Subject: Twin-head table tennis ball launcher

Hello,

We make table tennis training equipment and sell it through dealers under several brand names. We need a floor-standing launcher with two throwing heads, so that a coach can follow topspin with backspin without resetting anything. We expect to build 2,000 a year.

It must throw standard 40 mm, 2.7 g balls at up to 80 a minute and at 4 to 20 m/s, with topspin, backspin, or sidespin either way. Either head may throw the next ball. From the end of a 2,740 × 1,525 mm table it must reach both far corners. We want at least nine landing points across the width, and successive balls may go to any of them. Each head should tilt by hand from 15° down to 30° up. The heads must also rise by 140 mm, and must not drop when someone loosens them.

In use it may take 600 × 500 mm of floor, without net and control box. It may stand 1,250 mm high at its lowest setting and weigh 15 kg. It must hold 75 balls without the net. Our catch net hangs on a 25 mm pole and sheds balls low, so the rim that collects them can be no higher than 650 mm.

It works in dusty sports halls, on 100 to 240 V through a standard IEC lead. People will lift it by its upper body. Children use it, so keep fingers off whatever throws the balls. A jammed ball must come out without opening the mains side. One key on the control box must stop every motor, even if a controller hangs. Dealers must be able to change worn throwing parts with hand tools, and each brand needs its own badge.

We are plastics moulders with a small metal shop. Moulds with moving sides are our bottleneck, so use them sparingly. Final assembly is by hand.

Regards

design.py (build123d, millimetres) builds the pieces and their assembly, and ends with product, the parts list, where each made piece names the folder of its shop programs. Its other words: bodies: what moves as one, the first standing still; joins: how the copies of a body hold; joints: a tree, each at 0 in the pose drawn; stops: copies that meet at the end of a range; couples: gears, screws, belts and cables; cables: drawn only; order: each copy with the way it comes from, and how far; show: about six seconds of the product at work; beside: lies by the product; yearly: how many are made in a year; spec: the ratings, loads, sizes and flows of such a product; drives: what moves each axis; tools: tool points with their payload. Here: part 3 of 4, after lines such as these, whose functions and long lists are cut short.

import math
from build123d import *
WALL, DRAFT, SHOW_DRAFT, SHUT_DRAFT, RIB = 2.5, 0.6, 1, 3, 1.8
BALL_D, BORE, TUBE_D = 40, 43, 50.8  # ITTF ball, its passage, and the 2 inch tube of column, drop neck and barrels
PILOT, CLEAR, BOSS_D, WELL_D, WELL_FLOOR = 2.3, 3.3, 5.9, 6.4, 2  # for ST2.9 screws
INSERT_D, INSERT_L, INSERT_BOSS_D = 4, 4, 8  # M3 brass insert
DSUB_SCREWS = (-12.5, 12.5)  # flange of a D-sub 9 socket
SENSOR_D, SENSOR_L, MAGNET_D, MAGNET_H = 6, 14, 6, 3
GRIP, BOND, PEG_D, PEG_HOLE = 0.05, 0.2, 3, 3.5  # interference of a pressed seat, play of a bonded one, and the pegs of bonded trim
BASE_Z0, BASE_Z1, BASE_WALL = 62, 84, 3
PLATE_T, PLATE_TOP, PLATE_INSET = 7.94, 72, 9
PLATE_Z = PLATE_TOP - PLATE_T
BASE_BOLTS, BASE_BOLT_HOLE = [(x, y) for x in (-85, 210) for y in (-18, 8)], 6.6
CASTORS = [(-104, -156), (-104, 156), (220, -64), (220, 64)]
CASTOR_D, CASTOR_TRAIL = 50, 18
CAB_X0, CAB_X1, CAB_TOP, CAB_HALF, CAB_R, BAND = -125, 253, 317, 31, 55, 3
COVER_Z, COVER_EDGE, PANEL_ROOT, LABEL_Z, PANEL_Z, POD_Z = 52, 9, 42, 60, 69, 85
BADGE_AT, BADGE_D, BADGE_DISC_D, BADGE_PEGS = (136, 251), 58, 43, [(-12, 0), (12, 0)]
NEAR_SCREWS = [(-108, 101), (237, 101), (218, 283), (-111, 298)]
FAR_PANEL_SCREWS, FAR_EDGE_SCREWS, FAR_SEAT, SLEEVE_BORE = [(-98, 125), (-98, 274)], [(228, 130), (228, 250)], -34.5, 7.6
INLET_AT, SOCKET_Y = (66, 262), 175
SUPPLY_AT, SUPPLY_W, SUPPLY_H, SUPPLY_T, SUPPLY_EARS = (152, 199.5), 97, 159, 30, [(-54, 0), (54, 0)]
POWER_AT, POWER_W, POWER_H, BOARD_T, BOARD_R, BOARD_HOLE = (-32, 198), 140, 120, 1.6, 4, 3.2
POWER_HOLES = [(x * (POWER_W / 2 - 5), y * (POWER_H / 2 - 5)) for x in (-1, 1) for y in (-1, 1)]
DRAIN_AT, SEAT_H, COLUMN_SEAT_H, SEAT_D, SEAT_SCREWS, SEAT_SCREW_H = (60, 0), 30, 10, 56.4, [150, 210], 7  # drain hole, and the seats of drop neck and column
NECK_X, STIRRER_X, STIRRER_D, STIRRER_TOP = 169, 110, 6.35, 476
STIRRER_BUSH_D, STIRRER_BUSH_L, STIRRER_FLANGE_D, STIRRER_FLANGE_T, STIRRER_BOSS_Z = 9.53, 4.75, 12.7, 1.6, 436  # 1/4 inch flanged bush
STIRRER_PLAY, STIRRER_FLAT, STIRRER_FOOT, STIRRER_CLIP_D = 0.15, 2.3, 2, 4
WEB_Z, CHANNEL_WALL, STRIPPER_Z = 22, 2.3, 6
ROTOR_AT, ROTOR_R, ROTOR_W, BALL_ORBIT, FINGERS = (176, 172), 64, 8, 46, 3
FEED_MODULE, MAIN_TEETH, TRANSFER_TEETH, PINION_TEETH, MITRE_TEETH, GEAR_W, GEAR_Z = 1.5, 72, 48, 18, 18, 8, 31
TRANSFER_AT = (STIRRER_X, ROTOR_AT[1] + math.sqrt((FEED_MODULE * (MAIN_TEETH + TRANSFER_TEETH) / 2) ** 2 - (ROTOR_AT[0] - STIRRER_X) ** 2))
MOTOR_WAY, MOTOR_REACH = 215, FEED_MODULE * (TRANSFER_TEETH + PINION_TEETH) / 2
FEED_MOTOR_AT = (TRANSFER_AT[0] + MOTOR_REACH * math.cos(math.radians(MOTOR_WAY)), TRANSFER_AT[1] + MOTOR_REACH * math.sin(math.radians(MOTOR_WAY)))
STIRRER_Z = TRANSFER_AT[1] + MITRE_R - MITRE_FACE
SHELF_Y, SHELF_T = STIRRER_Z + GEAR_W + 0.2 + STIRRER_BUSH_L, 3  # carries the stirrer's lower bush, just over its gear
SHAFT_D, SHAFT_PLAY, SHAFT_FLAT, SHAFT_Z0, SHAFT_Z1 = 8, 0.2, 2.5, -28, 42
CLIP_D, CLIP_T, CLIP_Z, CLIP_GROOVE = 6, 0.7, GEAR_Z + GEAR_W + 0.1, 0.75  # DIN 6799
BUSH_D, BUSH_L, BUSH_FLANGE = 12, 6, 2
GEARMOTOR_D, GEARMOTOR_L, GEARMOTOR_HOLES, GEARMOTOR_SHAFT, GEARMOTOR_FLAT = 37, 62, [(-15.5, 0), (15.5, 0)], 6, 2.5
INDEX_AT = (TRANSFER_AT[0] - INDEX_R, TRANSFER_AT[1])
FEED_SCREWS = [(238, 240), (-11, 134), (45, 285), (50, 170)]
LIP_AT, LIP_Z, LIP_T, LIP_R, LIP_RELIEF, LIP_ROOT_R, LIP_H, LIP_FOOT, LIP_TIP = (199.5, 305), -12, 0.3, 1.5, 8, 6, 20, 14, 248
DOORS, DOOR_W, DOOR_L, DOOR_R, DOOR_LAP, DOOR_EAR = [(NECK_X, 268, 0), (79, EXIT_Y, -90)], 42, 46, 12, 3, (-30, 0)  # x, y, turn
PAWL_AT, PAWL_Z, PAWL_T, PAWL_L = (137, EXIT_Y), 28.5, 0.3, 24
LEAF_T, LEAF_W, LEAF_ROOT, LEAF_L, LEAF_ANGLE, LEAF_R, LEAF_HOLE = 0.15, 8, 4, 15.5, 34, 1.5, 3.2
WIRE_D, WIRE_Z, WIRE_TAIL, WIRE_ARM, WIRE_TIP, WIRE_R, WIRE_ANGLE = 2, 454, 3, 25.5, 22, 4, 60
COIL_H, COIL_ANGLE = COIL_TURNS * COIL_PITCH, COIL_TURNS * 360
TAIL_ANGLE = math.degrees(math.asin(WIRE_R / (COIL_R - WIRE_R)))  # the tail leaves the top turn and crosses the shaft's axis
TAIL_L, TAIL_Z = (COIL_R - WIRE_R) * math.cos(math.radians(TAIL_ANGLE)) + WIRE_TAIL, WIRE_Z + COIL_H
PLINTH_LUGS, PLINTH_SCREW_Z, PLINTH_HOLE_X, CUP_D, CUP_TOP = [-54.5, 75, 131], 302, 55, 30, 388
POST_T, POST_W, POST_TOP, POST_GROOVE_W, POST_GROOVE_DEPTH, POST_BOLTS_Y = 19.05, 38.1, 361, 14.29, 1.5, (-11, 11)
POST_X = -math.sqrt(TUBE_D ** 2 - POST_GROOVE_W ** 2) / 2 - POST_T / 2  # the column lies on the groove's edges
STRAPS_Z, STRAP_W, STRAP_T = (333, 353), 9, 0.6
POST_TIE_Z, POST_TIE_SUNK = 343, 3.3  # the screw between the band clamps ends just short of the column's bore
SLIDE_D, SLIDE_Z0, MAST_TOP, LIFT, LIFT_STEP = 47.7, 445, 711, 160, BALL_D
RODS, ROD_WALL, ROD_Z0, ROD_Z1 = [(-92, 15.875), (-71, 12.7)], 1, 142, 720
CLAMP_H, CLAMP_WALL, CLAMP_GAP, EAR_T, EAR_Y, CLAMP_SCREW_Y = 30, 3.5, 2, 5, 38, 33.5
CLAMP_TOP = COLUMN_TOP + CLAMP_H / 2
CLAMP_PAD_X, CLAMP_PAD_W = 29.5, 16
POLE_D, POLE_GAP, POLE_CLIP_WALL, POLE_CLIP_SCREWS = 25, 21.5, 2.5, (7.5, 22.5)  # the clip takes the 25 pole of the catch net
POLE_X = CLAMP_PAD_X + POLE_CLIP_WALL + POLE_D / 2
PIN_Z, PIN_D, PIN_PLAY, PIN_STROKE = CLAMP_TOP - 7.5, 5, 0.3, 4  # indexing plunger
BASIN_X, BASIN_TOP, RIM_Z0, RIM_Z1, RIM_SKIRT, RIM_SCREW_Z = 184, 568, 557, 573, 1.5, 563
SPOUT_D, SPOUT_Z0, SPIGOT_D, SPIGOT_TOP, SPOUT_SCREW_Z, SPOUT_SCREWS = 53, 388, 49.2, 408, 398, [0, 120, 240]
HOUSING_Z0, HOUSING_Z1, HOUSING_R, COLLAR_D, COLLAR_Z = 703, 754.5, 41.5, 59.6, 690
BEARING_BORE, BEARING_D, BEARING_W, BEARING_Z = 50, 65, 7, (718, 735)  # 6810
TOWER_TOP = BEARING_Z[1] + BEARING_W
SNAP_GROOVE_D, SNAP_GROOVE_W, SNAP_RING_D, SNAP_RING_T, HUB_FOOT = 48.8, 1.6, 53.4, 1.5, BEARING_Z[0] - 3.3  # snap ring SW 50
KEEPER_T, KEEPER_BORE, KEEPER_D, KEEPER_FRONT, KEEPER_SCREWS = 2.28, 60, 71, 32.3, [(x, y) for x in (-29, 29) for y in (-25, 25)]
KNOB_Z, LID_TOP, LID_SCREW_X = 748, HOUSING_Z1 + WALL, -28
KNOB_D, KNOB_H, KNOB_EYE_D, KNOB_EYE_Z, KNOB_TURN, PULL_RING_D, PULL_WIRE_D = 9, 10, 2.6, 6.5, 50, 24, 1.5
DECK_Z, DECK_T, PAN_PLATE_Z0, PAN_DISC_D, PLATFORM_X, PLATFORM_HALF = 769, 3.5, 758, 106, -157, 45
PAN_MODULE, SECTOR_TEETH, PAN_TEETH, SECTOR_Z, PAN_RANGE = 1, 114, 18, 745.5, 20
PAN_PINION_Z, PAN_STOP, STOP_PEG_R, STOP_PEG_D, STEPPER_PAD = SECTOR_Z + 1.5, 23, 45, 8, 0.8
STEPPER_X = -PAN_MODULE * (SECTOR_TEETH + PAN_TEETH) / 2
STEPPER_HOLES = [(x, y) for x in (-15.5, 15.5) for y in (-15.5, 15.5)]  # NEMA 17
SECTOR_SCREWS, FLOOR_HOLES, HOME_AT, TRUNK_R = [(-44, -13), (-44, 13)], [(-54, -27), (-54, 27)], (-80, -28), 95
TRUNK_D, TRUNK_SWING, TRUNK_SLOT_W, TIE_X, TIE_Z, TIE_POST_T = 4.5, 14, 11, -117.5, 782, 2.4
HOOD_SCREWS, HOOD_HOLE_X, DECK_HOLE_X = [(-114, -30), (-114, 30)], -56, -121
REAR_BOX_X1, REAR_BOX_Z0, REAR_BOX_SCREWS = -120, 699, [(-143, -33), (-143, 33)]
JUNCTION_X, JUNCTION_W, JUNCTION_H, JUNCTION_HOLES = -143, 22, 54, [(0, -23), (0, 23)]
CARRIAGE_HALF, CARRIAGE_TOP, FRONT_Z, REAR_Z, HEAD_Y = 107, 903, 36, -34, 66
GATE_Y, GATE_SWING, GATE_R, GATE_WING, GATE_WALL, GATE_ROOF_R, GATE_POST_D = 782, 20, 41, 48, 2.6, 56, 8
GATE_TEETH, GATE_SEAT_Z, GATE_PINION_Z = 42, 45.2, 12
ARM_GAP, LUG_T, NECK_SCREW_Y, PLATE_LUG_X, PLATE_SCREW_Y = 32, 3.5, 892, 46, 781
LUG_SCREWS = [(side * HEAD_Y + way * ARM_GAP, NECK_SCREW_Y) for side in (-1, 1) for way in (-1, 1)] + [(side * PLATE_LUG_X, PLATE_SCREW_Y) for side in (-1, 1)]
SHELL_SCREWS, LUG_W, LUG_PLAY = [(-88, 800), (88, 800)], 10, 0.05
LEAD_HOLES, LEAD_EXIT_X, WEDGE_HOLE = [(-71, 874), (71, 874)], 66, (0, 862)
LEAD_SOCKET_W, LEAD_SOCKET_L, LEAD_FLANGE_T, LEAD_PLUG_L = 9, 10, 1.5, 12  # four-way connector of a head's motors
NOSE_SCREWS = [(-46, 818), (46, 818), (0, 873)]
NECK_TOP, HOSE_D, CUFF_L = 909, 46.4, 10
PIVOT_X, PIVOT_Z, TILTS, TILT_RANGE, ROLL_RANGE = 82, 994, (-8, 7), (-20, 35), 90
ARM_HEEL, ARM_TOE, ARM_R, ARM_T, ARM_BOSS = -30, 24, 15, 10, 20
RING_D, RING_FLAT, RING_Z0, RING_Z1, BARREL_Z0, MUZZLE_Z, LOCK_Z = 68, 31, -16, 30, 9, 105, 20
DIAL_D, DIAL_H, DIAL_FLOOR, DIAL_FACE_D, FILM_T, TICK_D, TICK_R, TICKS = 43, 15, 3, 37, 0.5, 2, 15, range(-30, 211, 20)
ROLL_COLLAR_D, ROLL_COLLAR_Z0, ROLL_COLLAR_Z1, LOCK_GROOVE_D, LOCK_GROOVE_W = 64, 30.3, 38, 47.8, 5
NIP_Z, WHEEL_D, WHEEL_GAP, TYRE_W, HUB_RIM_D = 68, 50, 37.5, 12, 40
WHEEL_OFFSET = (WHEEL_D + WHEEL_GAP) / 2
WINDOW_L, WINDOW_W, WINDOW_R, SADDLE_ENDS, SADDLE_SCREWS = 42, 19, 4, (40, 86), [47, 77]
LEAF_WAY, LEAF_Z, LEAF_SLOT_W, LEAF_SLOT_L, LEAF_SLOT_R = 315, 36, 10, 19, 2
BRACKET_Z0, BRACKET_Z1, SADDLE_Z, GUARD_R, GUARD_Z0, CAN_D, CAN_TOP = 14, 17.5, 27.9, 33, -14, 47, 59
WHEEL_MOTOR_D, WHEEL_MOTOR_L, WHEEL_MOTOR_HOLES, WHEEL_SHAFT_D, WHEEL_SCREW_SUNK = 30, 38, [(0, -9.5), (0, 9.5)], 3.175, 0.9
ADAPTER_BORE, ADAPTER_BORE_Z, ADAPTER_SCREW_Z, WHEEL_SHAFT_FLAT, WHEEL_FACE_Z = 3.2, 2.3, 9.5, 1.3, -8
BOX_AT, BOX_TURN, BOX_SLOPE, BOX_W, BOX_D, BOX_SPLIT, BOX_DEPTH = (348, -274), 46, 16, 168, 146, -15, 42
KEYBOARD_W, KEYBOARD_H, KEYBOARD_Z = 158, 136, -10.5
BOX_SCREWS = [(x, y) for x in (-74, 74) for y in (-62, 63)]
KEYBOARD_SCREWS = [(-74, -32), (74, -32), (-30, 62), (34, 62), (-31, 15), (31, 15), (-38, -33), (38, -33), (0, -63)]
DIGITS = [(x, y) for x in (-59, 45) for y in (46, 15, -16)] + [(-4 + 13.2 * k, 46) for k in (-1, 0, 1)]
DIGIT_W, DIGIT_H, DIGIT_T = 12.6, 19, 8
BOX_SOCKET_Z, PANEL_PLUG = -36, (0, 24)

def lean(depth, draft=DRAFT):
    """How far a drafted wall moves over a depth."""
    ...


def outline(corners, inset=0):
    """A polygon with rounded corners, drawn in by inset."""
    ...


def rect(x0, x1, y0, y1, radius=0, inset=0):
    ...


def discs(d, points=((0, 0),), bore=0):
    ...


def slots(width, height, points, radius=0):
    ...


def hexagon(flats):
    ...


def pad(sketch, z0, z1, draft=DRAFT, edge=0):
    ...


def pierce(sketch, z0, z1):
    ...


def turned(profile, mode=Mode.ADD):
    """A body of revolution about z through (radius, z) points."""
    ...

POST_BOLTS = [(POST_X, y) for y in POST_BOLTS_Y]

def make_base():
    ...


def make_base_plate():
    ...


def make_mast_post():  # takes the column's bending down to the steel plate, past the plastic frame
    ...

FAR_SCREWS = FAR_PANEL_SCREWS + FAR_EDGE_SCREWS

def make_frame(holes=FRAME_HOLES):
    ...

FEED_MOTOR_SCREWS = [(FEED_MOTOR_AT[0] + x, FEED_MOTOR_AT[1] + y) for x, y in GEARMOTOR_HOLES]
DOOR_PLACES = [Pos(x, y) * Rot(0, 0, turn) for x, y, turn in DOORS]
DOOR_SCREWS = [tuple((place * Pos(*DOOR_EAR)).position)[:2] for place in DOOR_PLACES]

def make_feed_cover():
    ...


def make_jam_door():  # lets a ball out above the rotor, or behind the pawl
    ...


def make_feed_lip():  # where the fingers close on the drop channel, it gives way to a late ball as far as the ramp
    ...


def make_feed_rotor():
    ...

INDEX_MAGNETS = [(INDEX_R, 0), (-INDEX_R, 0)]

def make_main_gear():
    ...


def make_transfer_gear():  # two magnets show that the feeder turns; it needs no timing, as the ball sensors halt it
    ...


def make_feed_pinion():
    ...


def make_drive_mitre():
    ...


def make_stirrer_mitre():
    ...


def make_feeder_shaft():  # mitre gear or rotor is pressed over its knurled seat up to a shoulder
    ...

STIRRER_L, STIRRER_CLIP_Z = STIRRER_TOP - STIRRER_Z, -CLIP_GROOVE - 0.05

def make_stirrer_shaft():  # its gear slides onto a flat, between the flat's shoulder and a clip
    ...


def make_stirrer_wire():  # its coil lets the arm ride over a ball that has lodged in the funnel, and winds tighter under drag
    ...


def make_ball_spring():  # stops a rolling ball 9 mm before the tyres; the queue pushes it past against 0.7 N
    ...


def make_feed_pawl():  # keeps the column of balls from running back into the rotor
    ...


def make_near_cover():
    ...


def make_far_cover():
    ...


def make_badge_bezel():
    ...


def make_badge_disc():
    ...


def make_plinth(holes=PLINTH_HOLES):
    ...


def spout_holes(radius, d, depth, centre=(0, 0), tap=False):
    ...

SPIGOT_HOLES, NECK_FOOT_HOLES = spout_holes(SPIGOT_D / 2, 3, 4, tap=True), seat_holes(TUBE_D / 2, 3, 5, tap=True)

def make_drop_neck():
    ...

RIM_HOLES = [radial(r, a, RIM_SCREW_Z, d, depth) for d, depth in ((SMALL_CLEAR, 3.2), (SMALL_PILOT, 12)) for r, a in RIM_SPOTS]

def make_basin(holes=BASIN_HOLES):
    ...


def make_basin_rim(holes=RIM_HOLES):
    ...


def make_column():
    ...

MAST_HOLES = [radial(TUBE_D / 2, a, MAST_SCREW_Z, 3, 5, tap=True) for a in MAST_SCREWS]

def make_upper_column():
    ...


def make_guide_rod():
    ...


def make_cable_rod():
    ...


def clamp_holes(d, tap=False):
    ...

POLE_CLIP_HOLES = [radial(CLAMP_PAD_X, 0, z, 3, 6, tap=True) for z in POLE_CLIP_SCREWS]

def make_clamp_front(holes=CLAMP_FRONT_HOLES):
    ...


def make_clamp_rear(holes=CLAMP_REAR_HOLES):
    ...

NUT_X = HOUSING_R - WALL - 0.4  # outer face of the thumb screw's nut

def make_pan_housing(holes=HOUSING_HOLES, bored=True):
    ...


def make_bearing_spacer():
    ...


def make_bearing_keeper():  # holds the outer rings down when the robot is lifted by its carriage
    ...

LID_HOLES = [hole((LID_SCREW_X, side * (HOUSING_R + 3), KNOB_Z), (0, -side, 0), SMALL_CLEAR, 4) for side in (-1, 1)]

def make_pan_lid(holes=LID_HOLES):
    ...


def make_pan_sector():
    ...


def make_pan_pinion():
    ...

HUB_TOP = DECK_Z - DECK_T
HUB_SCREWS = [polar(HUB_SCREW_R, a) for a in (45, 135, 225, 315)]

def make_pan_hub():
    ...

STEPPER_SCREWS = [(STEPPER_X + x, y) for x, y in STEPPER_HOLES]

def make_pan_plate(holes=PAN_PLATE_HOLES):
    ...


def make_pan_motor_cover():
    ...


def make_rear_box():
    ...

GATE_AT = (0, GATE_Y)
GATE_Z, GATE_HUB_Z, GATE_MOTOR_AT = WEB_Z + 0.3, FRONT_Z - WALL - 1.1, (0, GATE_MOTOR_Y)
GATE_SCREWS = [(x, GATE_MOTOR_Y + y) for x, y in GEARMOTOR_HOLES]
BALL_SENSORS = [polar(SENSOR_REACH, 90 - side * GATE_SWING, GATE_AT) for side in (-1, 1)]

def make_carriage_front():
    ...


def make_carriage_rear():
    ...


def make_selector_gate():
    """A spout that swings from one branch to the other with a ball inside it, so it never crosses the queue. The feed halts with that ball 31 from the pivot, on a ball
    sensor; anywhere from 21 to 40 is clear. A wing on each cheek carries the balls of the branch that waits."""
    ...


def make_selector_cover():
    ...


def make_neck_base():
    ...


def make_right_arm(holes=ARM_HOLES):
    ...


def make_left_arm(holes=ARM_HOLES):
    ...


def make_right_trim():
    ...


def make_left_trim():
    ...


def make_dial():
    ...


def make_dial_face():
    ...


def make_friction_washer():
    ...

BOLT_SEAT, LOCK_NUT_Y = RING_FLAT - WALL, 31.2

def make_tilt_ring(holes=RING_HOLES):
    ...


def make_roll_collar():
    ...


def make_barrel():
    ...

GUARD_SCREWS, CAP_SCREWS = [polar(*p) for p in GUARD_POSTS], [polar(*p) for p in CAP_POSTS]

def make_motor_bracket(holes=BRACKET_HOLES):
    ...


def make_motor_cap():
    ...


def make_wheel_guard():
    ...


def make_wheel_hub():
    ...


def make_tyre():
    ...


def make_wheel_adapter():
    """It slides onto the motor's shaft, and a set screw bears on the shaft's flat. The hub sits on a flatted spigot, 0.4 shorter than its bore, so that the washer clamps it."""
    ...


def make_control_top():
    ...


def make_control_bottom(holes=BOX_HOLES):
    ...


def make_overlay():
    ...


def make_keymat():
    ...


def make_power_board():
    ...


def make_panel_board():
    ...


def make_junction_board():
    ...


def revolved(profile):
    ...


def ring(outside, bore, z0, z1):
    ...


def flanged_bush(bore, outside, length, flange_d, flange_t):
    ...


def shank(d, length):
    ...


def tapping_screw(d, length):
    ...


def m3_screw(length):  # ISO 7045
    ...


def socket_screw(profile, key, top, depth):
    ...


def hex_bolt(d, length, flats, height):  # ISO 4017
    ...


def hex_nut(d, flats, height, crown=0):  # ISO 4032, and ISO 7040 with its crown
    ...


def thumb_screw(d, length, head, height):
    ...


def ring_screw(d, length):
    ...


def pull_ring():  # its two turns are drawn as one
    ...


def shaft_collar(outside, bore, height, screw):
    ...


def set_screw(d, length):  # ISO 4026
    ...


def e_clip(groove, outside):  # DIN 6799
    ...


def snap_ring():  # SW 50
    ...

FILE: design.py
def band_clamp():
    """Drawn tight round column and post."""
    r, back = TUBE_D / 2, POST_X - POST_T / 2
    slope = math.degrees(math.asin(r / math.hypot(back, POST_W / 2)) + math.atan(POST_W / 2 / back))
    wide = POST_W / 2 + lean(r - back, slope)
    corners = [(back, -POST_W / 2, 0), (r, -wide, r), (r, wide, r), (back, POST_W / 2, 0)]
    with BuildPart() as clamp:
        extrude(outline(corners, -STRAP_T) - outline(corners), STRAP_W / 2, both=True)
        pad(rect(r + 0.2, r + 9, -9, 9, 1), -STRAP_W / 2 - 1, STRAP_W / 2 + 1, 0)
        extrude(Plane.XZ * Pos(r + 5, 0) * hexagon(7), 15)
    return clamp.part


def pole_clip():
    r = POLE_D / 2
    with BuildSketch() as section:
        Circle(r + POLE_CLIP_WALL)
        add(rect(-r - POLE_CLIP_WALL, -r / 2, -CLAMP_PAD_W / 2, CLAMP_PAD_W / 2))
        Circle(r, mode=Mode.SUBTRACT)
        add(rect(0, POLE_D, -POLE_GAP / 2 - 0.5, POLE_GAP / 2 + 0.5), mode=Mode.SUBTRACT)
        add(discs(4, [(math.sqrt((r + 2.05) ** 2 - (POLE_GAP / 2 + 2) ** 2), side * (POLE_GAP / 2 + 2)) for side in (-1, 1)]))
    with BuildPart() as clip:
        extrude(section.sketch, CLAMP_H)
        add([Plane((-r, 0, z), z_dir=(1, 0, 0)) * revolved([(0, -3), (1.6, -3), (1.6, -1.76), (3.36, 0), (3.36, 1), (0, 1)]) for z in POLE_CLIP_SCREWS], mode=Mode.SUBTRACT)
    return clip.part


def plunger_body():
    with BuildPart() as body:
        turned([(0, -5.3), (4, -5.3), (4, 14), (0, 14)])
        pad(hexagon(10), 0, 5, 0)
        pierce(discs(PIN_D + 0.06), -5.3, 14)
    return body.part


def plunger_pin():
    r, tip = PIN_D / 2, BORE / 2 + 0.1 - CLAMP_PAD_X
    return revolved([(0, tip), (r - 0.4, tip), (r, tip + 0.4), (r, 14), (5, 14), (5, 18), (9, 21), (9, 24.5), (7.5, 26), (0, 26)])


def push_on_washer(shaft):
    return revolved([(shaft / 2 + 2, 0), (shaft + 1, 0), (shaft + 1, 0.3), (shaft / 2 + 2, 0.3), ((shaft - GRIP) / 2, 1.3), ((shaft - GRIP) / 2, 1)])


def rod_ferrule(d):
    return flanged_bush(d - 2 * ROD_WALL - 1.6, d - 2 * ROD_WALL + GRIP, 8, d - 0.2, 1.5)


def castor_stem():
    with BuildPart() as stem:
        turned([(0, 32), (4, 32), (4, PLATE_TOP + 3), (0, PLATE_TOP + 3)])
        turned([(0, 32), (5.5, 32), (5.5, 35), (0, 35)])
        pad(hexagon(13), PLATE_Z - 6.5, PLATE_Z, 0)
    return stem.part


CASTOR_AXLE = Plane((-CASTOR_TRAIL, 0, CASTOR_D / 2), x_dir=(1, 0, 0), z_dir=(0, -1, 0))


def castor_hood(pedal=False):
    with BuildPart() as hood:
        with BuildSketch() as side:
            Circle(CASTOR_D / 2 + 3)
            Rectangle(80, 40, align=(Align.CENTER, Align.MAX), mode=Mode.SUBTRACT)
        extrude(CASTOR_AXLE * side.sketch, 19, both=True)
        extrude(CASTOR_AXLE * discs(CASTOR_D + 2), 22, both=True, mode=Mode.SUBTRACT)
        extrude(CASTOR_AXLE * discs(CASTOR_D + 3), 8, both=True)
        split(bisect_by=Plane.XY.offset(8))
        pad(discs(15.8), 28, PLATE_Z - 6.6, 0)
        if pedal:
            pad(rect(-CASTOR_TRAIL - 40, -CASTOR_TRAIL - 15, -7.5, 7.5, 3), 40, 44, 0)
        extrude(CASTOR_AXLE * discs(6.1), 22, both=True, mode=Mode.SUBTRACT)
        turned([(0, 31.9), (5.6, 31.9), (5.6, 35.1), (4.05, 35.1), (4.05, PLATE_Z), (0, PLATE_Z)], Mode.SUBTRACT)
    return hood.part


def castor_wheels():
    r = CASTOR_D / 2
    half = [(3, 8.2), (r - 1, 8.2), (r, 9.2), (r, 17.5), (r - 2.5, 20), (r - 5, 20), (r - 6, 19), (0, 21)]
    return revolved(half + [(x, -z) for x, z in reversed(half)])


def gearmotor_case():
    with BuildPart() as case:
        turned([(0, -GEARMOTOR_L), (15, -GEARMOTOR_L), (15, -54), (16.5, -54), (16.5, -24), (GEARMOTOR_D / 2, -24), (GEARMOTOR_D / 2, 0), (6, 0), (6, 3), (3.03, 3), (3.03, -8), (0, -8)])
        pierce(discs(3, GEARMOTOR_HOLES), -6, 0)
    return case.part


def motor_shaft(d, length, flat=None, flat_from=0):
    with BuildPart() as shaft:
        turned([(0, -7.9), (d / 2, -7.9), (d / 2, length - 0.4), (d / 2 - 0.4, length), (0, length)])
        if flat:
            pierce(rect(flat, d, -d, d), flat_from, length)
    return shaft.part


def stepper_case():  # NEMA 17
    with BuildPart() as case:
        pad(slots(42.3, 42.3, [(0, 0)], 5), -40, 0, 0)
        pad(discs(22), 0, 2, 0)
        pierce(discs(5.06), -8, 2)
        pierce(discs(3, STEPPER_HOLES), -4.5, 0)
    return case.part


def wheel_motor_case():
    with BuildPart() as case:
        turned([(0, -WHEEL_MOTOR_L - 2), (5, -WHEEL_MOTOR_L - 2), (5, -WHEEL_MOTOR_L), (WHEEL_MOTOR_D / 2, -WHEEL_MOTOR_L), (WHEEL_MOTOR_D / 2, 0), (5, 0), (5, 2.5), (1.62, 2.5), (1.62, -8), (0, -8)])
        pad(slots(3, 0.6, [(0, -10), (0, 10)]), -WHEEL_MOTOR_L, -WHEEL_MOTOR_L - 3, 0)
        pierce(discs(3, WHEEL_MOTOR_HOLES), -4, 0)
    return case.part


def ball_hose(tilt):
    """The coiled hose from a neck's collar to its tilt ring."""
    corner = Vector(0, 0, PIVOT_Z - PIVOT_X * math.tan(math.radians(tilt)))
    ahead = Vector(math.cos(math.radians(tilt)), 0, math.sin(math.radians(tilt)))
    start, end = Vector(0, 0, NECK_TOP), Vector(PIVOT_X, 0, PIVOT_Z) + ahead * (RING_Z0 + CUFF_L)
    reach = min((corner - start).length, (end - corner).length) - CUFF_L - 1
    with BuildPart() as hose:
        with BuildLine() as path:
            Line(start, corner - (0, 0, reach))
            TangentArc(corner - (0, 0, reach), corner + ahead * reach, tangent=(0, 0, 1))
            Line(corner + ahead * reach, end)
        way = path.wire()
        sweep(Plane(start) * discs(HOSE_D - 1.6, bore=BORE + 0.2), way)
        coils = round((way.length - 2 * CUFF_L) / 3.4)
        spots = [(CUFF_L + 2.2 + (way.length - 2 * CUFF_L - 4.4) * k / coils) / way.length for k in range(coils + 1)]
        coil, cuff = ring(HOSE_D, BORE + 1, -0.75, 0.75), ring(HOSE_D, BORE + 1, 0, CUFF_L)  # each turn of the wire is a ring
        add([Plane(way @ t, z_dir=way % t) * coil for t in spots] + [Plane(start) * cuff, Plane(end, z_dir=-ahead) * cuff])
    return hose.part


def power_supply():
    with BuildPart() as supply:
        pad(slots(SUPPLY_W, SUPPLY_H, [(0, 0)], 2), 0, SUPPLY_T, 0)
        pad(slots(SUPPLY_W + 21, 12, [(0, 0)], 2), 0, 1.5, 0)
        pierce(discs(CLEAR, SUPPLY_EARS), 0, 1.5)
    return supply.part


def mains_inlet():  # IEC C14
    with BuildPart() as inlet:
        pad(slots(58, 31, [(0, 0)], 3), 0, 2, 0)
        pad(slots(47, 27.5, [(0, 0)], 1), -26, 0, 0)
        pad(slots(48.2, 10, [(0, 0)]), -WALL, -WALL - 3, 8)
        pad(slots(9, 19, [(19, 0)], 1), 2, 5, 15)
        pierce(slots(16.5, 24.5, [(-12, 0)], 3), -15, 2)
    return inlet.part


def control_socket():  # D-sub 9
    with BuildPart() as socket:
        pad(slots(31, 12.5, [(0, 0)], 1.5), 0, 1, 0)
        pad(slots(19.4, 11, [(0, 0)], 2), -10, 0, 0)
        pad(outline([(-8.5, 4, 2), (-7.2, -4, 2), (7.2, -4, 2), (8.5, 4, 2)]), 1, 7, 0)
        pierce(discs(3.1, [(x, 0) for x in DSUB_SCREWS]), 0, 1)
    return socket.part


def keyed_nose(grow=0):
    return outline([(-3.2, -3.2, 0), (3.2, -3.2, 0), (3.2, 1.4, 0), (1.4, 3.2, 0), (-3.2, 3.2, 0)], -grow)


def lead_socket():
    with BuildPart() as socket:
        pad(slots(LEAD_SOCKET_W + 3, LEAD_SOCKET_W + 3, [(0, 0)], 1), 0, LEAD_FLANGE_T, 0)
        pad(slots(LEAD_SOCKET_W, LEAD_SOCKET_W, [(0, 0)], 0.5), -LEAD_SOCKET_L, 0, 0)
        pad(slots(LEAD_SOCKET_W + 1.4, 4, [(0, 0)]), -WALL - 0.05, -WALL - 3, 12)
        pierce(keyed_nose(), LEAD_FLANGE_T - 6.5, LEAD_FLANGE_T)
    return socket.part


def lead_plug():
    with BuildPart() as plug:
        pad(slots(LEAD_SOCKET_W, LEAD_SOCKET_W, [(0, 0)], 1.5), 0, LEAD_PLUG_L, 0)
        pad(keyed_nose(0.015), 0, -6, 0)
    return plug.part


def trunk_tie():
    with BuildPart() as tie:
        pad(slots(TRUNK_D + 2.1, 2 * TRUNK_D + TIE_POST_T + 2.2, [(0, 0)], 3.2) - slots(TRUNK_D + 0.1, 2 * TRUNK_D + TIE_POST_T + 0.2, [(0, 0)], 2.2), -1.25, 1.25, 0)
    return tie.part


def led_digit():
    with BuildPart() as digit:
        pad(slots(DIGIT_W, DIGIT_H, [(0, 0)]), 0, DIGIT_T, 0)
        for segments in (slots(5.4, 1.3, [(0, y) for y in (-6.4, 0, 6.4)]), slots(1.3, 5, [(x, y) for x in (-3.6, 3.6) for y in (-3.2, 3.2)])):
            pierce(segments, DIGIT_T - 0.3, DIGIT_T)
    return digit.part


# ---- Places
SIDE, FACE, FLIP = Location(Plane.XZ), Location(Plane.YZ), Rot(180, 0, 0)
NECKS = [Pos(0, side * HEAD_Y, 0) for side in (-1, 1)]  # right, then left
HEADS = [neck * Pos(PIVOT_X, 0, PIVOT_Z) * Rot(0, -tilt, 0) for neck, tilt in zip(NECKS, TILTS)]
BARRELS = [head * FACE for head in HEADS]
UNITS = [head * Rot(turn, 0, 0) * Pos(NIP_Z, 0, WHEEL_OFFSET) * Rot(-90, 0, 0) for head in HEADS for turn in (0, 180)]  # upper, then lower
RIGHT_ARMS, LEFT_ARMS = ([neck * Pos(0, side * ARM_GAP, 0) * SIDE for neck in NECKS] for side in (-1, 1))
OUTER, INNER = ([head * Rot(-90 * way * side, 0, 0) for head, side in zip(HEADS, (-1, 1))] for way in (1, -1))  # z along the tilt axis
CASTOR_AT = [Pos(x, y, 0) for x, y in CASTORS]
BOX = Pos(*BOX_AT, BOX_DEPTH * math.cos(math.radians(BOX_SLOPE))) * Rot(0, 0, BOX_TURN) * Rot(BOX_SLOPE, 0, 0)
BASIN, NECK, CLAMP = Pos(BASIN_X, 0, 0), Pos(NECK_X, 0, 0), Pos(0, 0, CLAMP_TOP - CLAMP_H)
POWER, SUPPLY, INLET = (SIDE * Pos(*at, z) * Rot(0, 180, 0) for at, z in ((POWER_AT, FAR_SEAT), (SUPPLY_AT, FAR_SEAT), (INLET_AT, -PANEL_Z)))
SOCKETS = [Location(Plane((CAB_X0, 0, SOCKET_Y), x_dir=(0, 1, 0), z_dir=(-1, 0, 0))),
           BOX * Pos(0, BOX_D / 2, BOX_SPLIT) * Rot(-90 - SHOW_DRAFT, 0, 0) * Pos(0, BOX_SPLIT - BOX_SOCKET_Z, 0)]
LEAVES = [barrel * Rot(0, 0, LEAF_WAY - 270) * Location(Plane((0, -TUBE_D / 2, LEAF_Z), x_dir=(0, 0, 1), z_dir=(0, -1, 0))) for barrel in BARRELS]
PAWL = SIDE * Pos(*PAWL_AT, PAWL_Z) * Rot(0, 0, 180)
MESH = math.degrees(math.atan2(ROTOR_AT[1] - TRANSFER_AT[1], ROTOR_AT[0] - TRANSFER_AT[0]))
MAIN = SIDE * Pos(*ROTOR_AT) * Rot(0, 0, MESH + 180 + 180 / MAIN_TEETH)
TRANSFER = SIDE * Pos(*TRANSFER_AT) * Rot(0, 0, MESH)
PINION = SIDE * Pos(*FEED_MOTOR_AT) * Rot(0, 0, MOTOR_WAY + 180 + (180 + (MOTOR_WAY - MESH) * TRANSFER_TEETH) / PINION_TEETH)
LIP, DOOR_AT = SIDE * Pos(*LIP_AT, LIP_Z), [SIDE * place * Pos(0, 0, WEB_Z + WALL) for place in DOOR_PLACES]
STEPPER, GATE_MOTOR, JUNCTION = Pos(STEPPER_X, 0, DECK_Z) * FLIP, FACE * Pos(*GATE_MOTOR_AT, GATE_SEAT_Z) * FLIP, Pos(JUNCTION_X, 0, PAN_PLATE_Z0 - 1) * FLIP
GATE_PINION = GATE_MOTOR * Rot(0, 0, 90 - 180 / PINION_TEETH + GATE_SWING * GATE_TEETH / PINION_TEETH)
LEAD_SOCKETS = [FACE * Pos(*at, FRONT_Z) for at in LEAD_HOLES] + [Pos(0, side * LEAD_EXIT_X, DECK_Z) * FLIP * Rot(0, 0, 90) for side in (-1, 1)]
KNOB = Pos(HOUSING_R, 0, KNOB_Z) * Rot(0, 90, 0) * Rot(0, 0, KNOB_TURN)
PLUNGER = Pos(-CLAMP_PAD_X, 0, PIN_Z) * Rot(0, -90, 0)
PAN_PHASE = Rot(0, 0, 180 / PAN_TEETH)
BASE_WASHERS = [Pos(x, y, BASE_Z1 + BAND + lean(CAB_HALF + y + 6)) for x, y in BASE_BOLTS]  # on the frame's drafted floor
STIRRER_COLLAR_D, COLLAR_H, STOP_COLLAR_D, STOP_COLLAR_H = 14, 8, 26, 12
ROOF = CAB_TOP - BAND - lean(CAB_HALF + 7)  # underside of the frame's top over a collar
STIRRER_COLLAR = Pos(STIRRER_X, 0, SHELF_Y + STIRRER_FLANGE_T)

SEAT_SUNK = (TUBE_D - SEAT_D) / 2 + 0.08
STOP_COLLAR = Pos(RODS[0][0], 0, ROOF - LIFT - STOP_COLLAR_H - 0.05)


def on(frame, points, z, flip=False):
    """Places on a frame's plane; flipped, a screw goes in from behind."""
    return [frame * Pos(x, y, z) * (FLIP if flip else Pos()) for x, y in points]


def heads_at(frame, holes, sunk):
    """Places of the screws that go into drilled holes, their heads sunk so far from where the drill starts."""
    return [frame * Location(Plane(Vector(h["at"]) + Vector(h["along"]) * sunk, z_dir=-Vector(h["along"]))) for h in holes]


if __name__ == "__main__":
    st22, st29_short, st29, st29_long = tapping_screw(2.2, 9.5), tapping_screw(2.9, 6.5), tapping_screw(2.9, 9.5), tapping_screw(2.9, 13)
    st22_short, m3x4, m3x5, m3x6, m3x8 = tapping_screw(2.2, 6.5), m3_screw(4), m3_screw(5), m3_screw(6), m3_screw(8)
    m6_bolt, m6_lock_nut, m6_washer = hex_bolt(6, 35, 10, 4), hex_nut(6, 10, 5.2, 1.8), ring(12, 6.4, 0, 1.6)
    m3_countersunk = lambda length: socket_screw(shank(3, length) + [(1.5, -1.86), (3.36, 0), (0, 0)], 2, 0, 1.3)
    insert, door, door_screw, strap = ring(INSERT_D, 3, -INSERT_L, 0), make_jam_door(), thumb_screw(3, 6, 12, 7), band_clamp()
    m4_socket = lambda length: socket_screw(shank(4, length) + [(2, 0), (3.5, 0), (3.5, 4), (0, 4)], 3, 4, 2.2)
    stem, hood, locking_hood, wheels = castor_stem(), castor_hood(), castor_hood(pedal=True), castor_wheels()
    bush = flanged_bush(SHAFT_D, BUSH_D, BUSH_L, 16, BUSH_FLANGE)
    stirrer_bush = flanged_bush(STIRRER_D + STIRRER_PLAY, STIRRER_BUSH_D, STIRRER_BUSH_L, STIRRER_FLANGE_D, STIRRER_FLANGE_T)
    gearmotor, gearmotor_shaft = gearmotor_case(), motor_shaft(GEARMOTOR_SHAFT, 20, GEARMOTOR_FLAT, 5)
    wheel_motor, wheel_motor_shaft = wheel_motor_case(), motor_shaft(WHEEL_SHAFT_D, 15.5, WHEEL_SHAFT_FLAT, 5)
    inner_ring, outer_ring = ring(55, BEARING_BORE, 0, BEARING_W), ring(BEARING_D, 55.1, 0, BEARING_W)
    sensor, magnet, clip, pinion = revolved([(0, 0), (SENSOR_D / 2, 0), (SENSOR_D / 2, SENSOR_L), (0, SENSOR_L)]), ring(MAGNET_D, 0, 0, MAGNET_H), e_clip(CLIP_D, 12), make_feed_pinion()
    socket, digit, lock_nut, lock_screw = control_socket(), led_digit(), hex_nut(4, 7, 3.2), thumb_screw(4, 12, 14, 8)
    m3_set_screw, cable_tie, motor_socket, motor_plug = set_screw(3, 4), ring(5.2, 3, 0, 2.5), lead_socket(), lead_plug()
    cup_washer = revolved([(1.6, 0), (7, 0), (7, 0.6), (4, 2), (1.6, 2)])
    feeder_shaft, ball_spring, neck_base, right_arm, left_arm = make_feeder_shaft(), make_ball_spring(), make_neck_base(), make_right_arm(), make_left_arm()
    right_trim, left_trim, dial, dial_face, friction_washer = make_right_trim(), make_left_trim(), make_dial(), make_dial_face(), make_friction_washer()
    tilt_ring, roll_collar, barrel, bracket, cap, guard = make_tilt_ring(), make_roll_collar(), make_barrel(), make_motor_bracket(), make_motor_cap(), make_wheel_guard()
    wheel_hub, tyre, adapter = make_wheel_hub(), make_tyre(), make_wheel_adapter()
    shafts, arm_face, rod_ends = [ROTOR_AT, TRANSFER_AT], ARM_GAP + ARM_BOSS, (Pos(0, 0, ROD_Z0), Pos(0, 0, ROD_Z1 + 2) * FLIP)
    assembly = Compound(children=[
        Pos() * make_base(),  # Base-1
        Pos(0, 0, PLATE_Z) * make_base_plate(),  # Base plate-1
        *[p * stem for p in CASTOR_AT[::2]],  # Castor stem
        *[p * hood for p in CASTOR_AT[::2]],  # Castor hood
        *[p * Location(CASTOR_AXLE) * wheels for p in CASTOR_AT[::2]],  # Castor wheels
        *[p * stem for p in CASTOR_AT[1::2]],  # Locking castor stem
        *[p * locking_hood for p in CASTOR_AT[1::2]],  # Locking castor hood
        *[p * Location(CASTOR_AXLE) * wheels for p in CASTOR_AT[1::2]],  # Locking castor wheels
        SIDE * make_frame(),  # Frame-1
        *[p * m6_bolt for p in on(Pos(), BASE_BOLTS, PLATE_Z, True)],  # Base bolt
        *[p * m6_washer for p in BASE_WASHERS],  # Base washer
        *[p * Pos(0, 0, 1.6) * m6_lock_nut for p in BASE_WASHERS],  # Base nut
        Pos(POST_X, 0, PLATE_TOP) * make_mast_post(),  # Mast post-1
        *[p * hex_bolt(6, 20, 10, 4) for p in on(Pos(), POST_BOLTS, PLATE_Z, True)],  # Post bolt
        *[p * bush for p in on(SIDE, shafts, -WEB_Z, True) + on(SIDE, shafts, WEB_Z)],  # Bush
        *[p * feeder_shaft for p in (MAIN, TRANSFER)],  # Feeder shaft
        SIDE * Pos(*ROTOR_AT) * Rot(0, 0, 98) * make_feed_rotor(),  # Feed rotor-1
        SIDE * Pos(*TRANSFER_AT) * make_drive_mitre(),  # Drive mitre gear-1
        Pos(STIRRER_X, 0, TRANSFER_AT[1]) * FLIP * Rot(0, 0, 180 / MITRE_TEETH) * make_stirrer_mitre(),  # Stirrer mitre gear-1
        Pos(STIRRER_X, 0, STIRRER_Z) * make_stirrer_shaft(),  # Stirrer shaft-1
        *[Pos(STIRRER_X, 0, z) * FLIP * stirrer_bush for z in (SHELF_Y, STIRRER_BOSS_Z)],  # Stirrer bush
        STIRRER_COLLAR * shaft_collar(STIRRER_COLLAR_D, STIRRER_D, COLLAR_H, 3),  # Stirrer collar-1
        STIRRER_COLLAR * Pos(0, -STIRRER_D / 2 - 4, COLLAR_H / 2) * Rot(90, 0, 0) * m3_set_screw,  # Collar set screw-1
        Pos(STIRRER_X, 0, STIRRER_Z + STIRRER_CLIP_Z + CLIP_GROOVE - CLIP_T) * Rot(0, 0, 90) * e_clip(STIRRER_CLIP_D, 9),  # Stirrer clip-1
        Pos(STIRRER_X, 0, WIRE_Z) * Rot(0, 0, -COIL_ANGLE - TAIL_ANGLE) * make_stirrer_wire(),  # Stirrer wire-1
        Pos(STIRRER_X, 0, TAIL_Z + WIRE_D / 2 + 5) * set_screw(3, 5),  # Wire set screw-1
        LIP * make_feed_lip(),  # Feed lip-1
        LIP * Pos(0, 0, LIP_T) * st29,  # Lip screw-1
        SIDE * make_feed_cover(),  # Feed cover-1
        *[p * door for p in DOOR_AT],  # Jam door
        *[p * Pos(*DOOR_EAR, WALL) * door_screw for p in DOOR_AT],  # Door screw
        *[p * insert for p in on(SIDE, DOOR_SCREWS, WEB_Z + WALL) + on(SIDE, NEAR_SCREWS, CAB_HALF, True)],  # Insert
        *[p * st29 for p in on(SIDE, FEED_SCREWS, WELL_FLOOR)],  # Feed cover screw
        SIDE * Pos(*FEED_MOTOR_AT, WEB_Z) * gearmotor,  # Feed motor-1
        PINION * Pos(0, 0, WEB_Z) * gearmotor_shaft,  # Feed motor shaft-1
        *[p * m3x6 for p in on(SIDE, FEED_MOTOR_SCREWS, WEB_Z + WALL) + on(FACE, GATE_SCREWS, GATE_SEAT_Z - WALL, True)],  # Gearmotor screw
        PINION * Pos(0, 0, GEAR_Z) * pinion,  # Feed pinion-1
        PINION * Pos(0, 0, GEAR_Z + GEAR_W) * push_on_washer(GEARMOTOR_SHAFT),  # Feed pinion washer-1
        TRANSFER * Pos(0, 0, GEAR_Z) * make_transfer_gear(),  # Transfer gear-1
        MAIN * Pos(0, 0, GEAR_Z) * make_main_gear(),  # Main gear-1
        *[p * Pos(0, 0, CLIP_Z) * clip for p in (MAIN, TRANSFER)],  # Gear clip
        *[p * magnet for p in on(TRANSFER, INDEX_MAGNETS, GEAR_Z) + [Pos(*HOME_AT, LID_TOP - MAGNET_H)]],  # Magnet
        *[p * sensor for p in (SIDE * Pos(*INDEX_AT, GEAR_Z - 1.5 - SENSOR_L), Pos(*HOME_AT, LID_TOP + 2))],  # Hall switch
        *[p * ball_spring for p in LEAVES],  # Ball spring
        *[p * Pos(0, 0, LEAF_T) * m3x4 for p in LEAVES],  # Spring screw
        PAWL * make_feed_pawl(),  # Feed pawl-1
        PAWL * Pos(0, 0, PAWL_T) * st29_short,  # Pawl screw-1
        SUPPLY * power_supply(),  # Power supply-1
        POWER * make_power_board(),  # Power board-1
        *[p * st29 for p in on(SUPPLY, SUPPLY_EARS, 1.5) + on(POWER, POWER_HOLES, BOARD_T)],  # Electrics screw
        *[p * socket for p in SOCKETS],  # Control socket
        *[p * st22 for s in SOCKETS for p in on(s, [(x, 0) for x in DSUB_SCREWS], 1)],  # Socket screw
        SIDE * make_near_cover(),  # Near cover-1
        *[p * m3x6 for p in on(SIDE, NEAR_SCREWS, CAB_HALF - WELL_FLOOR, True)],  # Near cover screw
        SIDE * Pos(*BADGE_AT, POD_Z) * make_badge_bezel(),  # Badge bezel-1
        SIDE * Pos(*BADGE_AT, POD_Z + WALL) * make_badge_disc(),  # Badge disc-1
        SIDE * make_far_cover(),  # Far cover-1
        *[p * st29 for p in on(SIDE, FAR_SCREWS, FAR_SEAT - WELL_FLOOR, True)],  # Far cover screw
        INLET * mains_inlet(),  # Mains inlet-1
        Pos() * make_plinth(),  # Plinth-1
        *[p * st29 for p in on(SIDE, [(x, PLINTH_SCREW_Z) for x in PLINTH_LUGS], 1.12)],  # Plinth screw
        NECK * make_drop_neck(),  # Drop neck-1
        *[p * m3x6 for p in heads_at(NECK, NECK_FOOT_HOLES, SEAT_SUNK)],  # Neck screw
        BASIN * make_basin(),  # Basin-1
        BASIN * make_basin_rim(),  # Basin rim-1
        *[p * st22 for p in heads_at(BASIN, RIM_HOLES[:4], 0.07)],  # Rim screw
        *[p * m3x5 for p in heads_at(NECK, spout_holes(SPOUT_D / 2 + 0.1, 3, 4), 0)],  # Spout screw
        Pos() * make_column(),  # Column-1
        *[Pos(0, 0, z) * strap for z in STRAPS_Z],  # Band clamp
        Pos(POST_X - POST_T / 2 + POST_TIE_SUNK, 0, POST_TIE_Z) * Rot(0, -90, 0) * m4_socket(16),  # Post screw-1
        CLAMP * make_clamp_front(),  # Clamp front-1
        CLAMP * Rot(0, 0, 180) * make_clamp_rear(),  # Clamp rear-1
        *[p * m4_socket(12) for p in heads_at(CLAMP, clamp_holes(4), 0)],  # Clamp screw
        CLAMP * Pos(POLE_X, 0, 0) * pole_clip(),  # Net clip-1
        *[p * m3_countersunk(6) for p in heads_at(CLAMP, POLE_CLIP_HOLES, -POLE_CLIP_WALL)],  # Net clip screw
        PLUNGER * plunger_body(),  # Height plunger-1
        PLUNGER * plunger_pin(),  # Height pin-1
        Pos() * make_upper_column(),  # Upper column-1
        Pos(RODS[0][0], 0, 0) * make_guide_rod(),  # Guide rod-1
        Pos(RODS[1][0], 0, 0) * make_cable_rod(),  # Cable rod-1
        *[Pos(RODS[0][0], 0, 0) * end * rod_ferrule(RODS[0][1]) for end in rod_ends],  # Guide rod ferrule
        *[Pos(RODS[1][0], 0, 0) * end * rod_ferrule(RODS[1][1]) for end in rod_ends],  # Cable rod ferrule
        STOP_COLLAR * shaft_collar(STOP_COLLAR_D, RODS[0][1], STOP_COLLAR_H, 5),  # Stop collar-1
        STOP_COLLAR * Pos(0, -RODS[0][1] / 2 - 5, STOP_COLLAR_H / 2) * Rot(90, 0, 0) * set_screw(5, 5),  # Stop set screw-1
        Pos() * make_pan_housing(),  # Pan housing-1
        *[p * m3x8 for p in heads_at(Pos(), MAST_HOLES, TUBE_D / 2 - COLLAR_D / 2 + 0.08)],  # Column screw
        *[Pos(0, 0, z) * outer_ring for z in BEARING_Z],  # Pan bearing outer
        *[Pos(0, 0, z) * inner_ring for z in BEARING_Z],  # Pan bearing inner
        Pos(0, 0, BEARING_Z[0] + BEARING_W) * make_bearing_spacer(),  # Bearing spacer-1
        Pos(0, 0, BEARING_Z[0] - SNAP_RING_T) * snap_ring(),  # Hub snap ring-1
        Pos(0, 0, TOWER_TOP) * make_bearing_keeper(),  # Bearing keeper-1
        *[p * st29_long for p in on(Pos(), KEEPER_SCREWS, TOWER_TOP + KEEPER_T)],  # Keeper screw
        Pos(0, 0, SECTOR_Z) * Rot(0, 0, 180) * make_pan_sector(),  # Pan sector-1
        *[p * st29 for p in on(Pos(), SECTOR_SCREWS, SECTOR_Z + WALL)],  # Sector screw
        Pos(NUT_X - 4.7, 0, KNOB_Z) * Rot(0, 90, 0) * hex_nut(5, 8, 4.7),  # Pan knob nut-1
        KNOB * ring_screw(5, 16),  # Pan knob-1
        KNOB * Pos((PULL_RING_D - KNOB_EYE_D) / 2, 0, KNOB_EYE_Z) * pull_ring(),  # Pull ring-1
        Pos() * make_pan_lid(),  # Pan lid-1
        *[p * st22_short for p in heads_at(Pos(), LID_HOLES, 0.85)],  # Lid screw
        Pos() * make_pan_hub(),  # Pan hub-1
        Pos() * make_pan_plate(),  # Pan plate-1
        *[p * m3_countersunk(8) for p in on(Pos(), HUB_SCREWS, DECK_Z - 0.09)],  # Hub screw
        STEPPER * stepper_case(),  # Pan motor-1
        Pos(STEPPER_X, 0, DECK_Z) * PAN_PHASE * FLIP * motor_shaft(5, 24, 2, 9),  # Pan motor shaft-1
        Pos(STEPPER_X, 0, PAN_PINION_Z) * PAN_PHASE * make_pan_pinion(),  # Pan pinion-1
        Pos(STEPPER_X, 0, PAN_PINION_Z) * FLIP * push_on_washer(5),  # Pan pinion washer-1
        *[p * m3x8 for p in on(Pos(), STEPPER_SCREWS, HUB_TOP - STEPPER_PAD, True)],  # Pan motor screw
        Pos() * make_pan_motor_cover(),  # Pan motor cover-1
        *[p * st29_long for p in on(Pos(), HOOD_SCREWS, HUB_TOP, True)],  # Motor cover screw
        Pos(TIE_X, 0, TIE_Z) * trunk_tie(),  # Trunk tie-1
        JUNCTION * make_junction_board(),  # Junction board-1
        *[p * st29 for p in on(JUNCTION, JUNCTION_HOLES, BOARD_T)],  # Junction screw
        Pos() * make_rear_box(),  # Rear box-1
        *[p * st29 for p in on(Pos(), REAR_BOX_SCREWS, PAN_PLATE_Z0 - 1 - WELL_FLOOR, True)],  # Rear box screw
        FACE * make_carriage_front(),  # Carriage front-1
        FACE * make_carriage_rear(),  # Carriage rear-1
        *[p * st29_long for p in on(FACE, LUG_SCREWS, -LUG_T / 2 - LUG_PLAY - WELL_FLOOR, True)],  # Carriage screw
        *[p * st29 for p in on(FACE, SHELL_SCREWS, -WELL_FLOOR, True)],  # Shell screw
        *[p * motor_socket for p in LEAD_SOCKETS],  # Lead socket
        *[p * Pos(0, 0, LEAD_FLANGE_T) * motor_plug for p in LEAD_SOCKETS],  # Lead plug
        *[p * sensor for p in on(FACE, BALL_SENSORS, -WEB_Z - 1 - SENSOR_L)],  # Ball sensor
        GATE_MOTOR * gearmotor,  # Selector motor-1
        GATE_PINION * gearmotor_shaft,  # Selector motor shaft-1
        GATE_PINION * Pos(0, 0, GATE_PINION_Z) * pinion,  # Selector pinion-1
        FACE * Pos(*GATE_AT) * Rot(0, 0, GATE_SWING) * make_selector_gate(),  # Selector gate-1
        FACE * make_selector_cover(),  # Selector cover-1
        *[p * st29 for p in on(FACE, NOSE_SCREWS, FRONT_Z - WALL, True)],  # Selector cover screw
        *[p * neck_base for p in NECKS],  # Neck base
        *[p * right_arm for p in RIGHT_ARMS],  # Right arm
        *[p * left_arm for p in LEFT_ARMS],  # Left arm
        *[p * right_trim for p in RIGHT_ARMS],  # Right trim
        *[p * left_trim for p in LEFT_ARMS],  # Left trim
        NECKS[0] * ball_hose(TILTS[0]),  # Right hose-1
        NECKS[1] * ball_hose(TILTS[1]),  # Left hose-1
        *[p * tilt_ring for p in BARRELS],  # Tilt ring
        *[p * Pos(0, 0, BOLT_SEAT) * FLIP * m6_bolt for p in OUTER + INNER],  # Tilt bolt
        *[p * Pos(0, 0, RING_FLAT) * friction_washer for p in OUTER + INNER],  # Friction washer
        *[p * Pos(0, 0, arm_face) * dial for p in OUTER],  # Dial
        *[p * Pos(0, 0, arm_face + DIAL_FLOOR) * m6_lock_nut for p in OUTER],  # Dial nut
        *[p * Pos(0, 0, arm_face + DIAL_H - FILM_T) * Rot(0, 0, turn) * dial_face for p, turn in zip(OUTER, (0, 180))],  # Dial face
        *[p * Pos(0, 0, arm_face) * m6_washer for p in INNER],  # Tilt washer
        *[p * Pos(0, 0, arm_face + 1.6) * m6_lock_nut for p in INNER],  # Tilt nut
        *[p * Pos(0, -LOCK_NUT_Y, LOCK_Z) * Rot(-90, 0, 90) * lock_nut for p in BARRELS],  # Roll lock nut
        *[p * Pos(0, -LOCK_GROOVE_D / 2 - 12, LOCK_Z) * Rot(90, 0, 0) * lock_screw for p in BARRELS],  # Roll lock screw
        *[p * barrel for p in BARRELS],  # Barrel
        *[p * roll_collar for p in BARRELS],  # Roll collar
        *[p * bracket for p in UNITS],  # Motor bracket
        *[p * m3x6 for u in UNITS for p in on(u, [(z - NIP_Z, WHEEL_OFFSET) for z in SADDLE_SCREWS], SADDLE_Z)],  # Bracket screw
        *[p * Pos(0, 0, BRACKET_Z1) * FLIP * wheel_motor for p in UNITS],  # Wheel motor
        *[p * Pos(0, 0, BRACKET_Z1) * FLIP * wheel_motor_shaft for p in UNITS],  # Wheel motor shaft
        *[p * m3x6 for u in UNITS for p in on(u, WHEEL_MOTOR_HOLES, BRACKET_Z0 + WHEEL_SCREW_SUNK, True)],  # Wheel motor screw
        *[p * adapter for p in UNITS],  # Wheel adapter
        *[p * Pos(WHEEL_SHAFT_FLAT + 4, 0, ADAPTER_SCREW_Z) * Rot(0, 90, 0) * m3_set_screw for p in UNITS],  # Adapter set screw
        *[p * wheel_hub for p in UNITS],  # Wheel hub
        *[p * tyre for p in UNITS[::2]],  # Upper tyre
        *[p * tyre for p in UNITS[1::2]],  # Lower tyre
        *[p * Pos(0, 0, WHEEL_FACE_Z) * FLIP * cup_washer for p in UNITS],  # Wheel washer
        *[p * Pos(0, 0, WHEEL_FACE_Z - 2) * FLIP * m3x8 for p in UNITS],  # Wheel screw
        *[p * guard for p in UNITS],  # Wheel guard
        *[p * st22 for u in UNITS for p in on(u, GUARD_SCREWS, BRACKET_Z1)],  # Guard screw
        *[p * Pos(0, side * (CAN_D / 2 - 3.4), CAN_TOP - 3.5) * Rot(90 * side, 0, 0) * cable_tie for p, side in zip(UNITS, (1, -1, 1, -1))],  # Cable tie
        *[p * Pos(0, 0, CAN_TOP) * cap for p in UNITS],  # Motor cap
        *[p * st22 for u in UNITS for p in on(u, CAP_SCREWS, CAN_TOP + 1.7)],  # Cap screw
        BOX * make_control_top(),  # Control top-1
        BOX * Pos(0, 0, -FILM_T) * make_overlay(),  # Overlay-1
        BOX * make_keymat(),  # Keymat-1
        BOX * Pos(0, 0, KEYBOARD_Z) * make_panel_board(),  # Panel board-1
        *[p * digit for p in on(BOX, DIGITS, KEYBOARD_Z + BOARD_T)],  # Digit
        *[p * st22_short for p in on(BOX, KEYBOARD_SCREWS, KEYBOARD_Z, True)],  # Panel board screw
        BOX * make_control_bottom(),  # Control bottom-1
        *[p * st29 for p in on(BOX, BOX_SCREWS, KEYBOARD_Z - WELL_FLOOR, True)],  # Control box screw
    ])


# ---- The product
def copies(name, *numbers):
    return [f"{name}-{k}" for k in numbers or (1,)]


def every(name, count, first=1):
    return copies(name, *range(first, first + count))


def one(*names, k=1):
    return [f"{name}-{k}" for name in names]


def spot(frame, *point):
    return [round(v, 3) for v in (frame * Pos(*point)).position]


def way(frame, *vector):
    return [round(v, 6) for v in (frame * Pos(*vector)).position - frame.position]


def made(material, finish, *names, **more):
    return {name: {"folder": name.lower().replace(" ", "_"), "material": material, "finish": finish, **more} for name in names}


def bought(what, *names, **more):
    return {name: {"bought": what, **more} for name in names}


def tapped(points, z0, z1, d=3, pitch=0.5, male=False):
    return [{"male": male, "d": d, "pitch": pitch, "from": [x, y, z0], "to": [x, y, z1]} for x, y in points]


def cross_thread(outside, bore, height, d, pitch):
    return [{"male": False, "d": d, "pitch": pitch, "from": [0, -outside / 2, height / 2], "to": [0, -bore / 2, height / 2]}]


def unit(what, fixed, moving, grams, threads, finish="zinc steel"):
    return {fixed: {"bought": what, "finish": finish, "material": "steel", "grams": grams[0], "threads": threads}, moving: {"bought": what, "finish": "steel", "material": "steel", "grams": grams[1]}}


def castor(what, name, hood_grams):
    return {**bought(what, f"{name} stem", finish="zinc steel", material="steel", grams=22, threads=tapped([(0, 0)], PLATE_Z, PLATE_TOP + 3, 8, 1.25, True)),
            **bought(what, f"{name} hood", finish=BLACK, material="PA6", grams=hood_grams), **bought(what, f"{name} wheels", finish=BLACK, material="PA6", grams=40)}


BLACK, WHITE, SILVER, ORANGE = "black plastic", "white plastic", "aluminium", "#ff6a1e plastic"
GEARMOTOR = "geared DC motor 24 V 10 W 37 mm 30:1 170 rpm 0.5 N m"
CASTOR, LOCKING_CASTOR = "twin-wheel swivel castor 50 mm, M8 stem", "twin-wheel swivel castor 50 mm, M8 stem, with a brake that locks wheel and swivel"
PLUNGER_NAME = "indexing plunger M8, spring-loaded pin 5 with knob"
PIECES = {
    **made("PP-GF30", BLACK, "Base"),
    **made("mild steel S235", "zinc steel", "Base plate", "Bearing keeper"),
    **made("ABS V0", BLACK, "Frame"),
    **made("ABS V0", WHITE, "Near cover", "Far cover"),
    **made("ABS", WHITE, "Basin", "Selector cover", "Pan motor cover"),
    **made("ABS", BLACK, "Plinth", "Basin rim", "Pan housing", "Pan lid", "Rear box", "Carriage front", "Carriage rear", "Neck base", "Roll collar", "Motor cap", "Control top", "Control bottom"),
    **made("PA6-GF30", BLACK, "Pan plate", "Right arm", "Left arm", "Tilt ring", "Motor bracket"),
    **made("ABS", "#c8cacc paint", "Badge bezel", "Right trim", "Left trim"),
    **made("PA6-GF30", "#c8cacc paint", "Dial"),
    **made("ABS", ORANGE, "Wheel hub"),
    **made("PC", "clear", "Feed cover", "Jam door", "Wheel guard"),
    **made("acetal (POM)", WHITE, "Feed rotor", "Main gear", "Feed pinion", "Drive mitre gear", "Pan sector"),
    **made("acetal (POM)", WHITE, "Selector pinion", folder="feed_pinion"),
    **made("PA6", "#e8e0c8 plastic", "Transfer gear", "Stirrer mitre gear", "Pan pinion", "Selector gate"),
    **made("TPE", "#ff7a28 rubber", "Upper tyre", folder="tyre"),  # 50 Shore A, a grade that bonds to ABS
    **made("TPE", "#e8232a rubber", "Lower tyre", folder="tyre"),
    **made("silicone", "#ff8a3c rubber", "Keymat"),
    **made("rubber NBR", "black rubber", "Friction washer"),
    **made("PET", "#4a48b4 plastic", "Badge disc"),
    **made("PET", BLACK, "Dial face"),
    **made("PET", "#8f9c98 plastic", "Overlay"),
    **made("aluminium 6063-T6", SILVER, "Column", "Upper column", "Guide rod", "Cable rod", "Drop neck", "Barrel"),
    **made("aluminium A380", SILVER, "Clamp front", "Clamp rear"),
    **made("aluminium 6061-T6", SILVER, "Pan hub", "Bearing spacer", "Mast post"),
    **made("free-cutting steel 11SMnPb30", "zinc steel", "Feeder shaft"),
    **made("stainless steel 303", "stainless steel", "Stirrer shaft"),
    **made("stainless spring steel 301", "stainless steel", "Stirrer wire", "Ball spring", "Feed pawl", "Feed lip", flexible=True),
    **made("brass C360", "brass", "Wheel adapter"),
    **made("FR4", "green", "Power board", "Panel board", "Junction board"),

    **bought("TAPPING 2.9x9.5", "Feed cover screw", "Electrics screw", "Lip screw", "Far cover screw", "Plinth screw", "Sector screw", "Junction screw", "Rear box screw",
             "Shell screw", "Selector cover screw", "Control box screw"),
    **bought("TAPPING 2.9x13", "Motor cover screw", "Carriage screw", "Keeper screw"),
    **bought("TAPPING 2.9x6.5", "Pawl screw"),
    **bought("TAPPING 2.2x9.5", "Socket screw", "Guard screw", "Cap screw", "Rim screw"),
    **bought("TAPPING 2.2x6.5", "Lid screw", "Panel board screw"),
    # The M3 screws and the set screws come with a thread-locking patch
    **bought("ISO7045 M3x4", "Spring screw"),
    **bought("ISO7045 M3x5", "Spout screw"),
    **bought("ISO7045 M3x6", "Gearmotor screw", "Near cover screw", "Neck screw", "Bracket screw", "Wheel motor screw"),
    **bought("ISO7045 M3x8", "Column screw", "Pan motor screw", "Wheel screw"),
    **bought("ISO10642 M3x6", "Net clip screw"),
    **bought("ISO10642 M3x8", "Hub screw"),
    **bought("INSERT M3x4", "Insert"),
    **bought("ISO4026 M3x5", "Wire set screw"),
    **bought("ISO4026 M3x4", "Collar set screw", "Adapter set screw"),
    **bought("ISO4026 M5x5", "Stop set screw"),
    **bought("ISO4762 M4x12", "Clamp screw"),
    **bought("ISO4762 M4x16", "Post screw"),
    **bought("ISO4017 M6x20", "Post bolt"),
    **bought("ISO4017 M6x35", "Base bolt", "Tilt bolt"),
    **bought("ISO7089 M6", "Base washer", "Tilt washer"),
    **bought("ISO7040 M6", "Base nut", "Dial nut", "Tilt nut"),
    **bought("ISO4032 M5", "Pan knob nut"),
    **bought("ISO4032 M4", "Roll lock nut"),
    **bought("DIN6799 6", "Gear clip"),
    **bought("DIN6799 4", "Stirrer clip"),
    **bought("snap ring SW 50 for a shaft, spring clip", "Hub snap ring", finish="blackened steel", material="spring steel", grams=4, flexible=True),
    **bought("worm-drive band clamp 9 x 60-80", "Band clamp", finish="stainless steel", material="stainless steel", grams=22),
    **bought("snap-in tube clip 25, 30 long", "Net clip", finish="#b4b6b8 plastic", material="PA6", grams=7),
    **bought(PLUNGER_NAME, "Height plunger", finish="blackened steel", material="steel", grams=7, threads=tapped([(0, 0)], 0, -5.3, 8, 1.25, True)),
    **bought(PLUNGER_NAME, "Height pin", finish=BLACK, material="steel", grams=6),
    **bought("MAGNET 6x3", "Magnet"),
    **bought("thumb screw M5x16 with a cross hole for a ring", "Pan knob", finish="chrome", material="steel", grams=7, threads=tapped([(0, 0)], 0, -16, 5, 0.8, True)),
    **bought("split ring 24", "Pull ring", finish="chrome", material="spring steel", grams=1),
    **bought("thumb screw M4x12", "Roll lock screw", finish="zinc steel", material="steel", grams=8, threads=tapped([(0, 0)], 0, -12, 4, 0.7, True)),
    **bought("thumb screw M3x6", "Door screw", finish=BLACK, material="steel", grams=2, threads=tapped([(0, 0)], 0, -6, male=True)),
    **bought("cup washer M3, 14 mm", "Wheel washer", finish=SILVER, material="aluminium", grams=0.5),
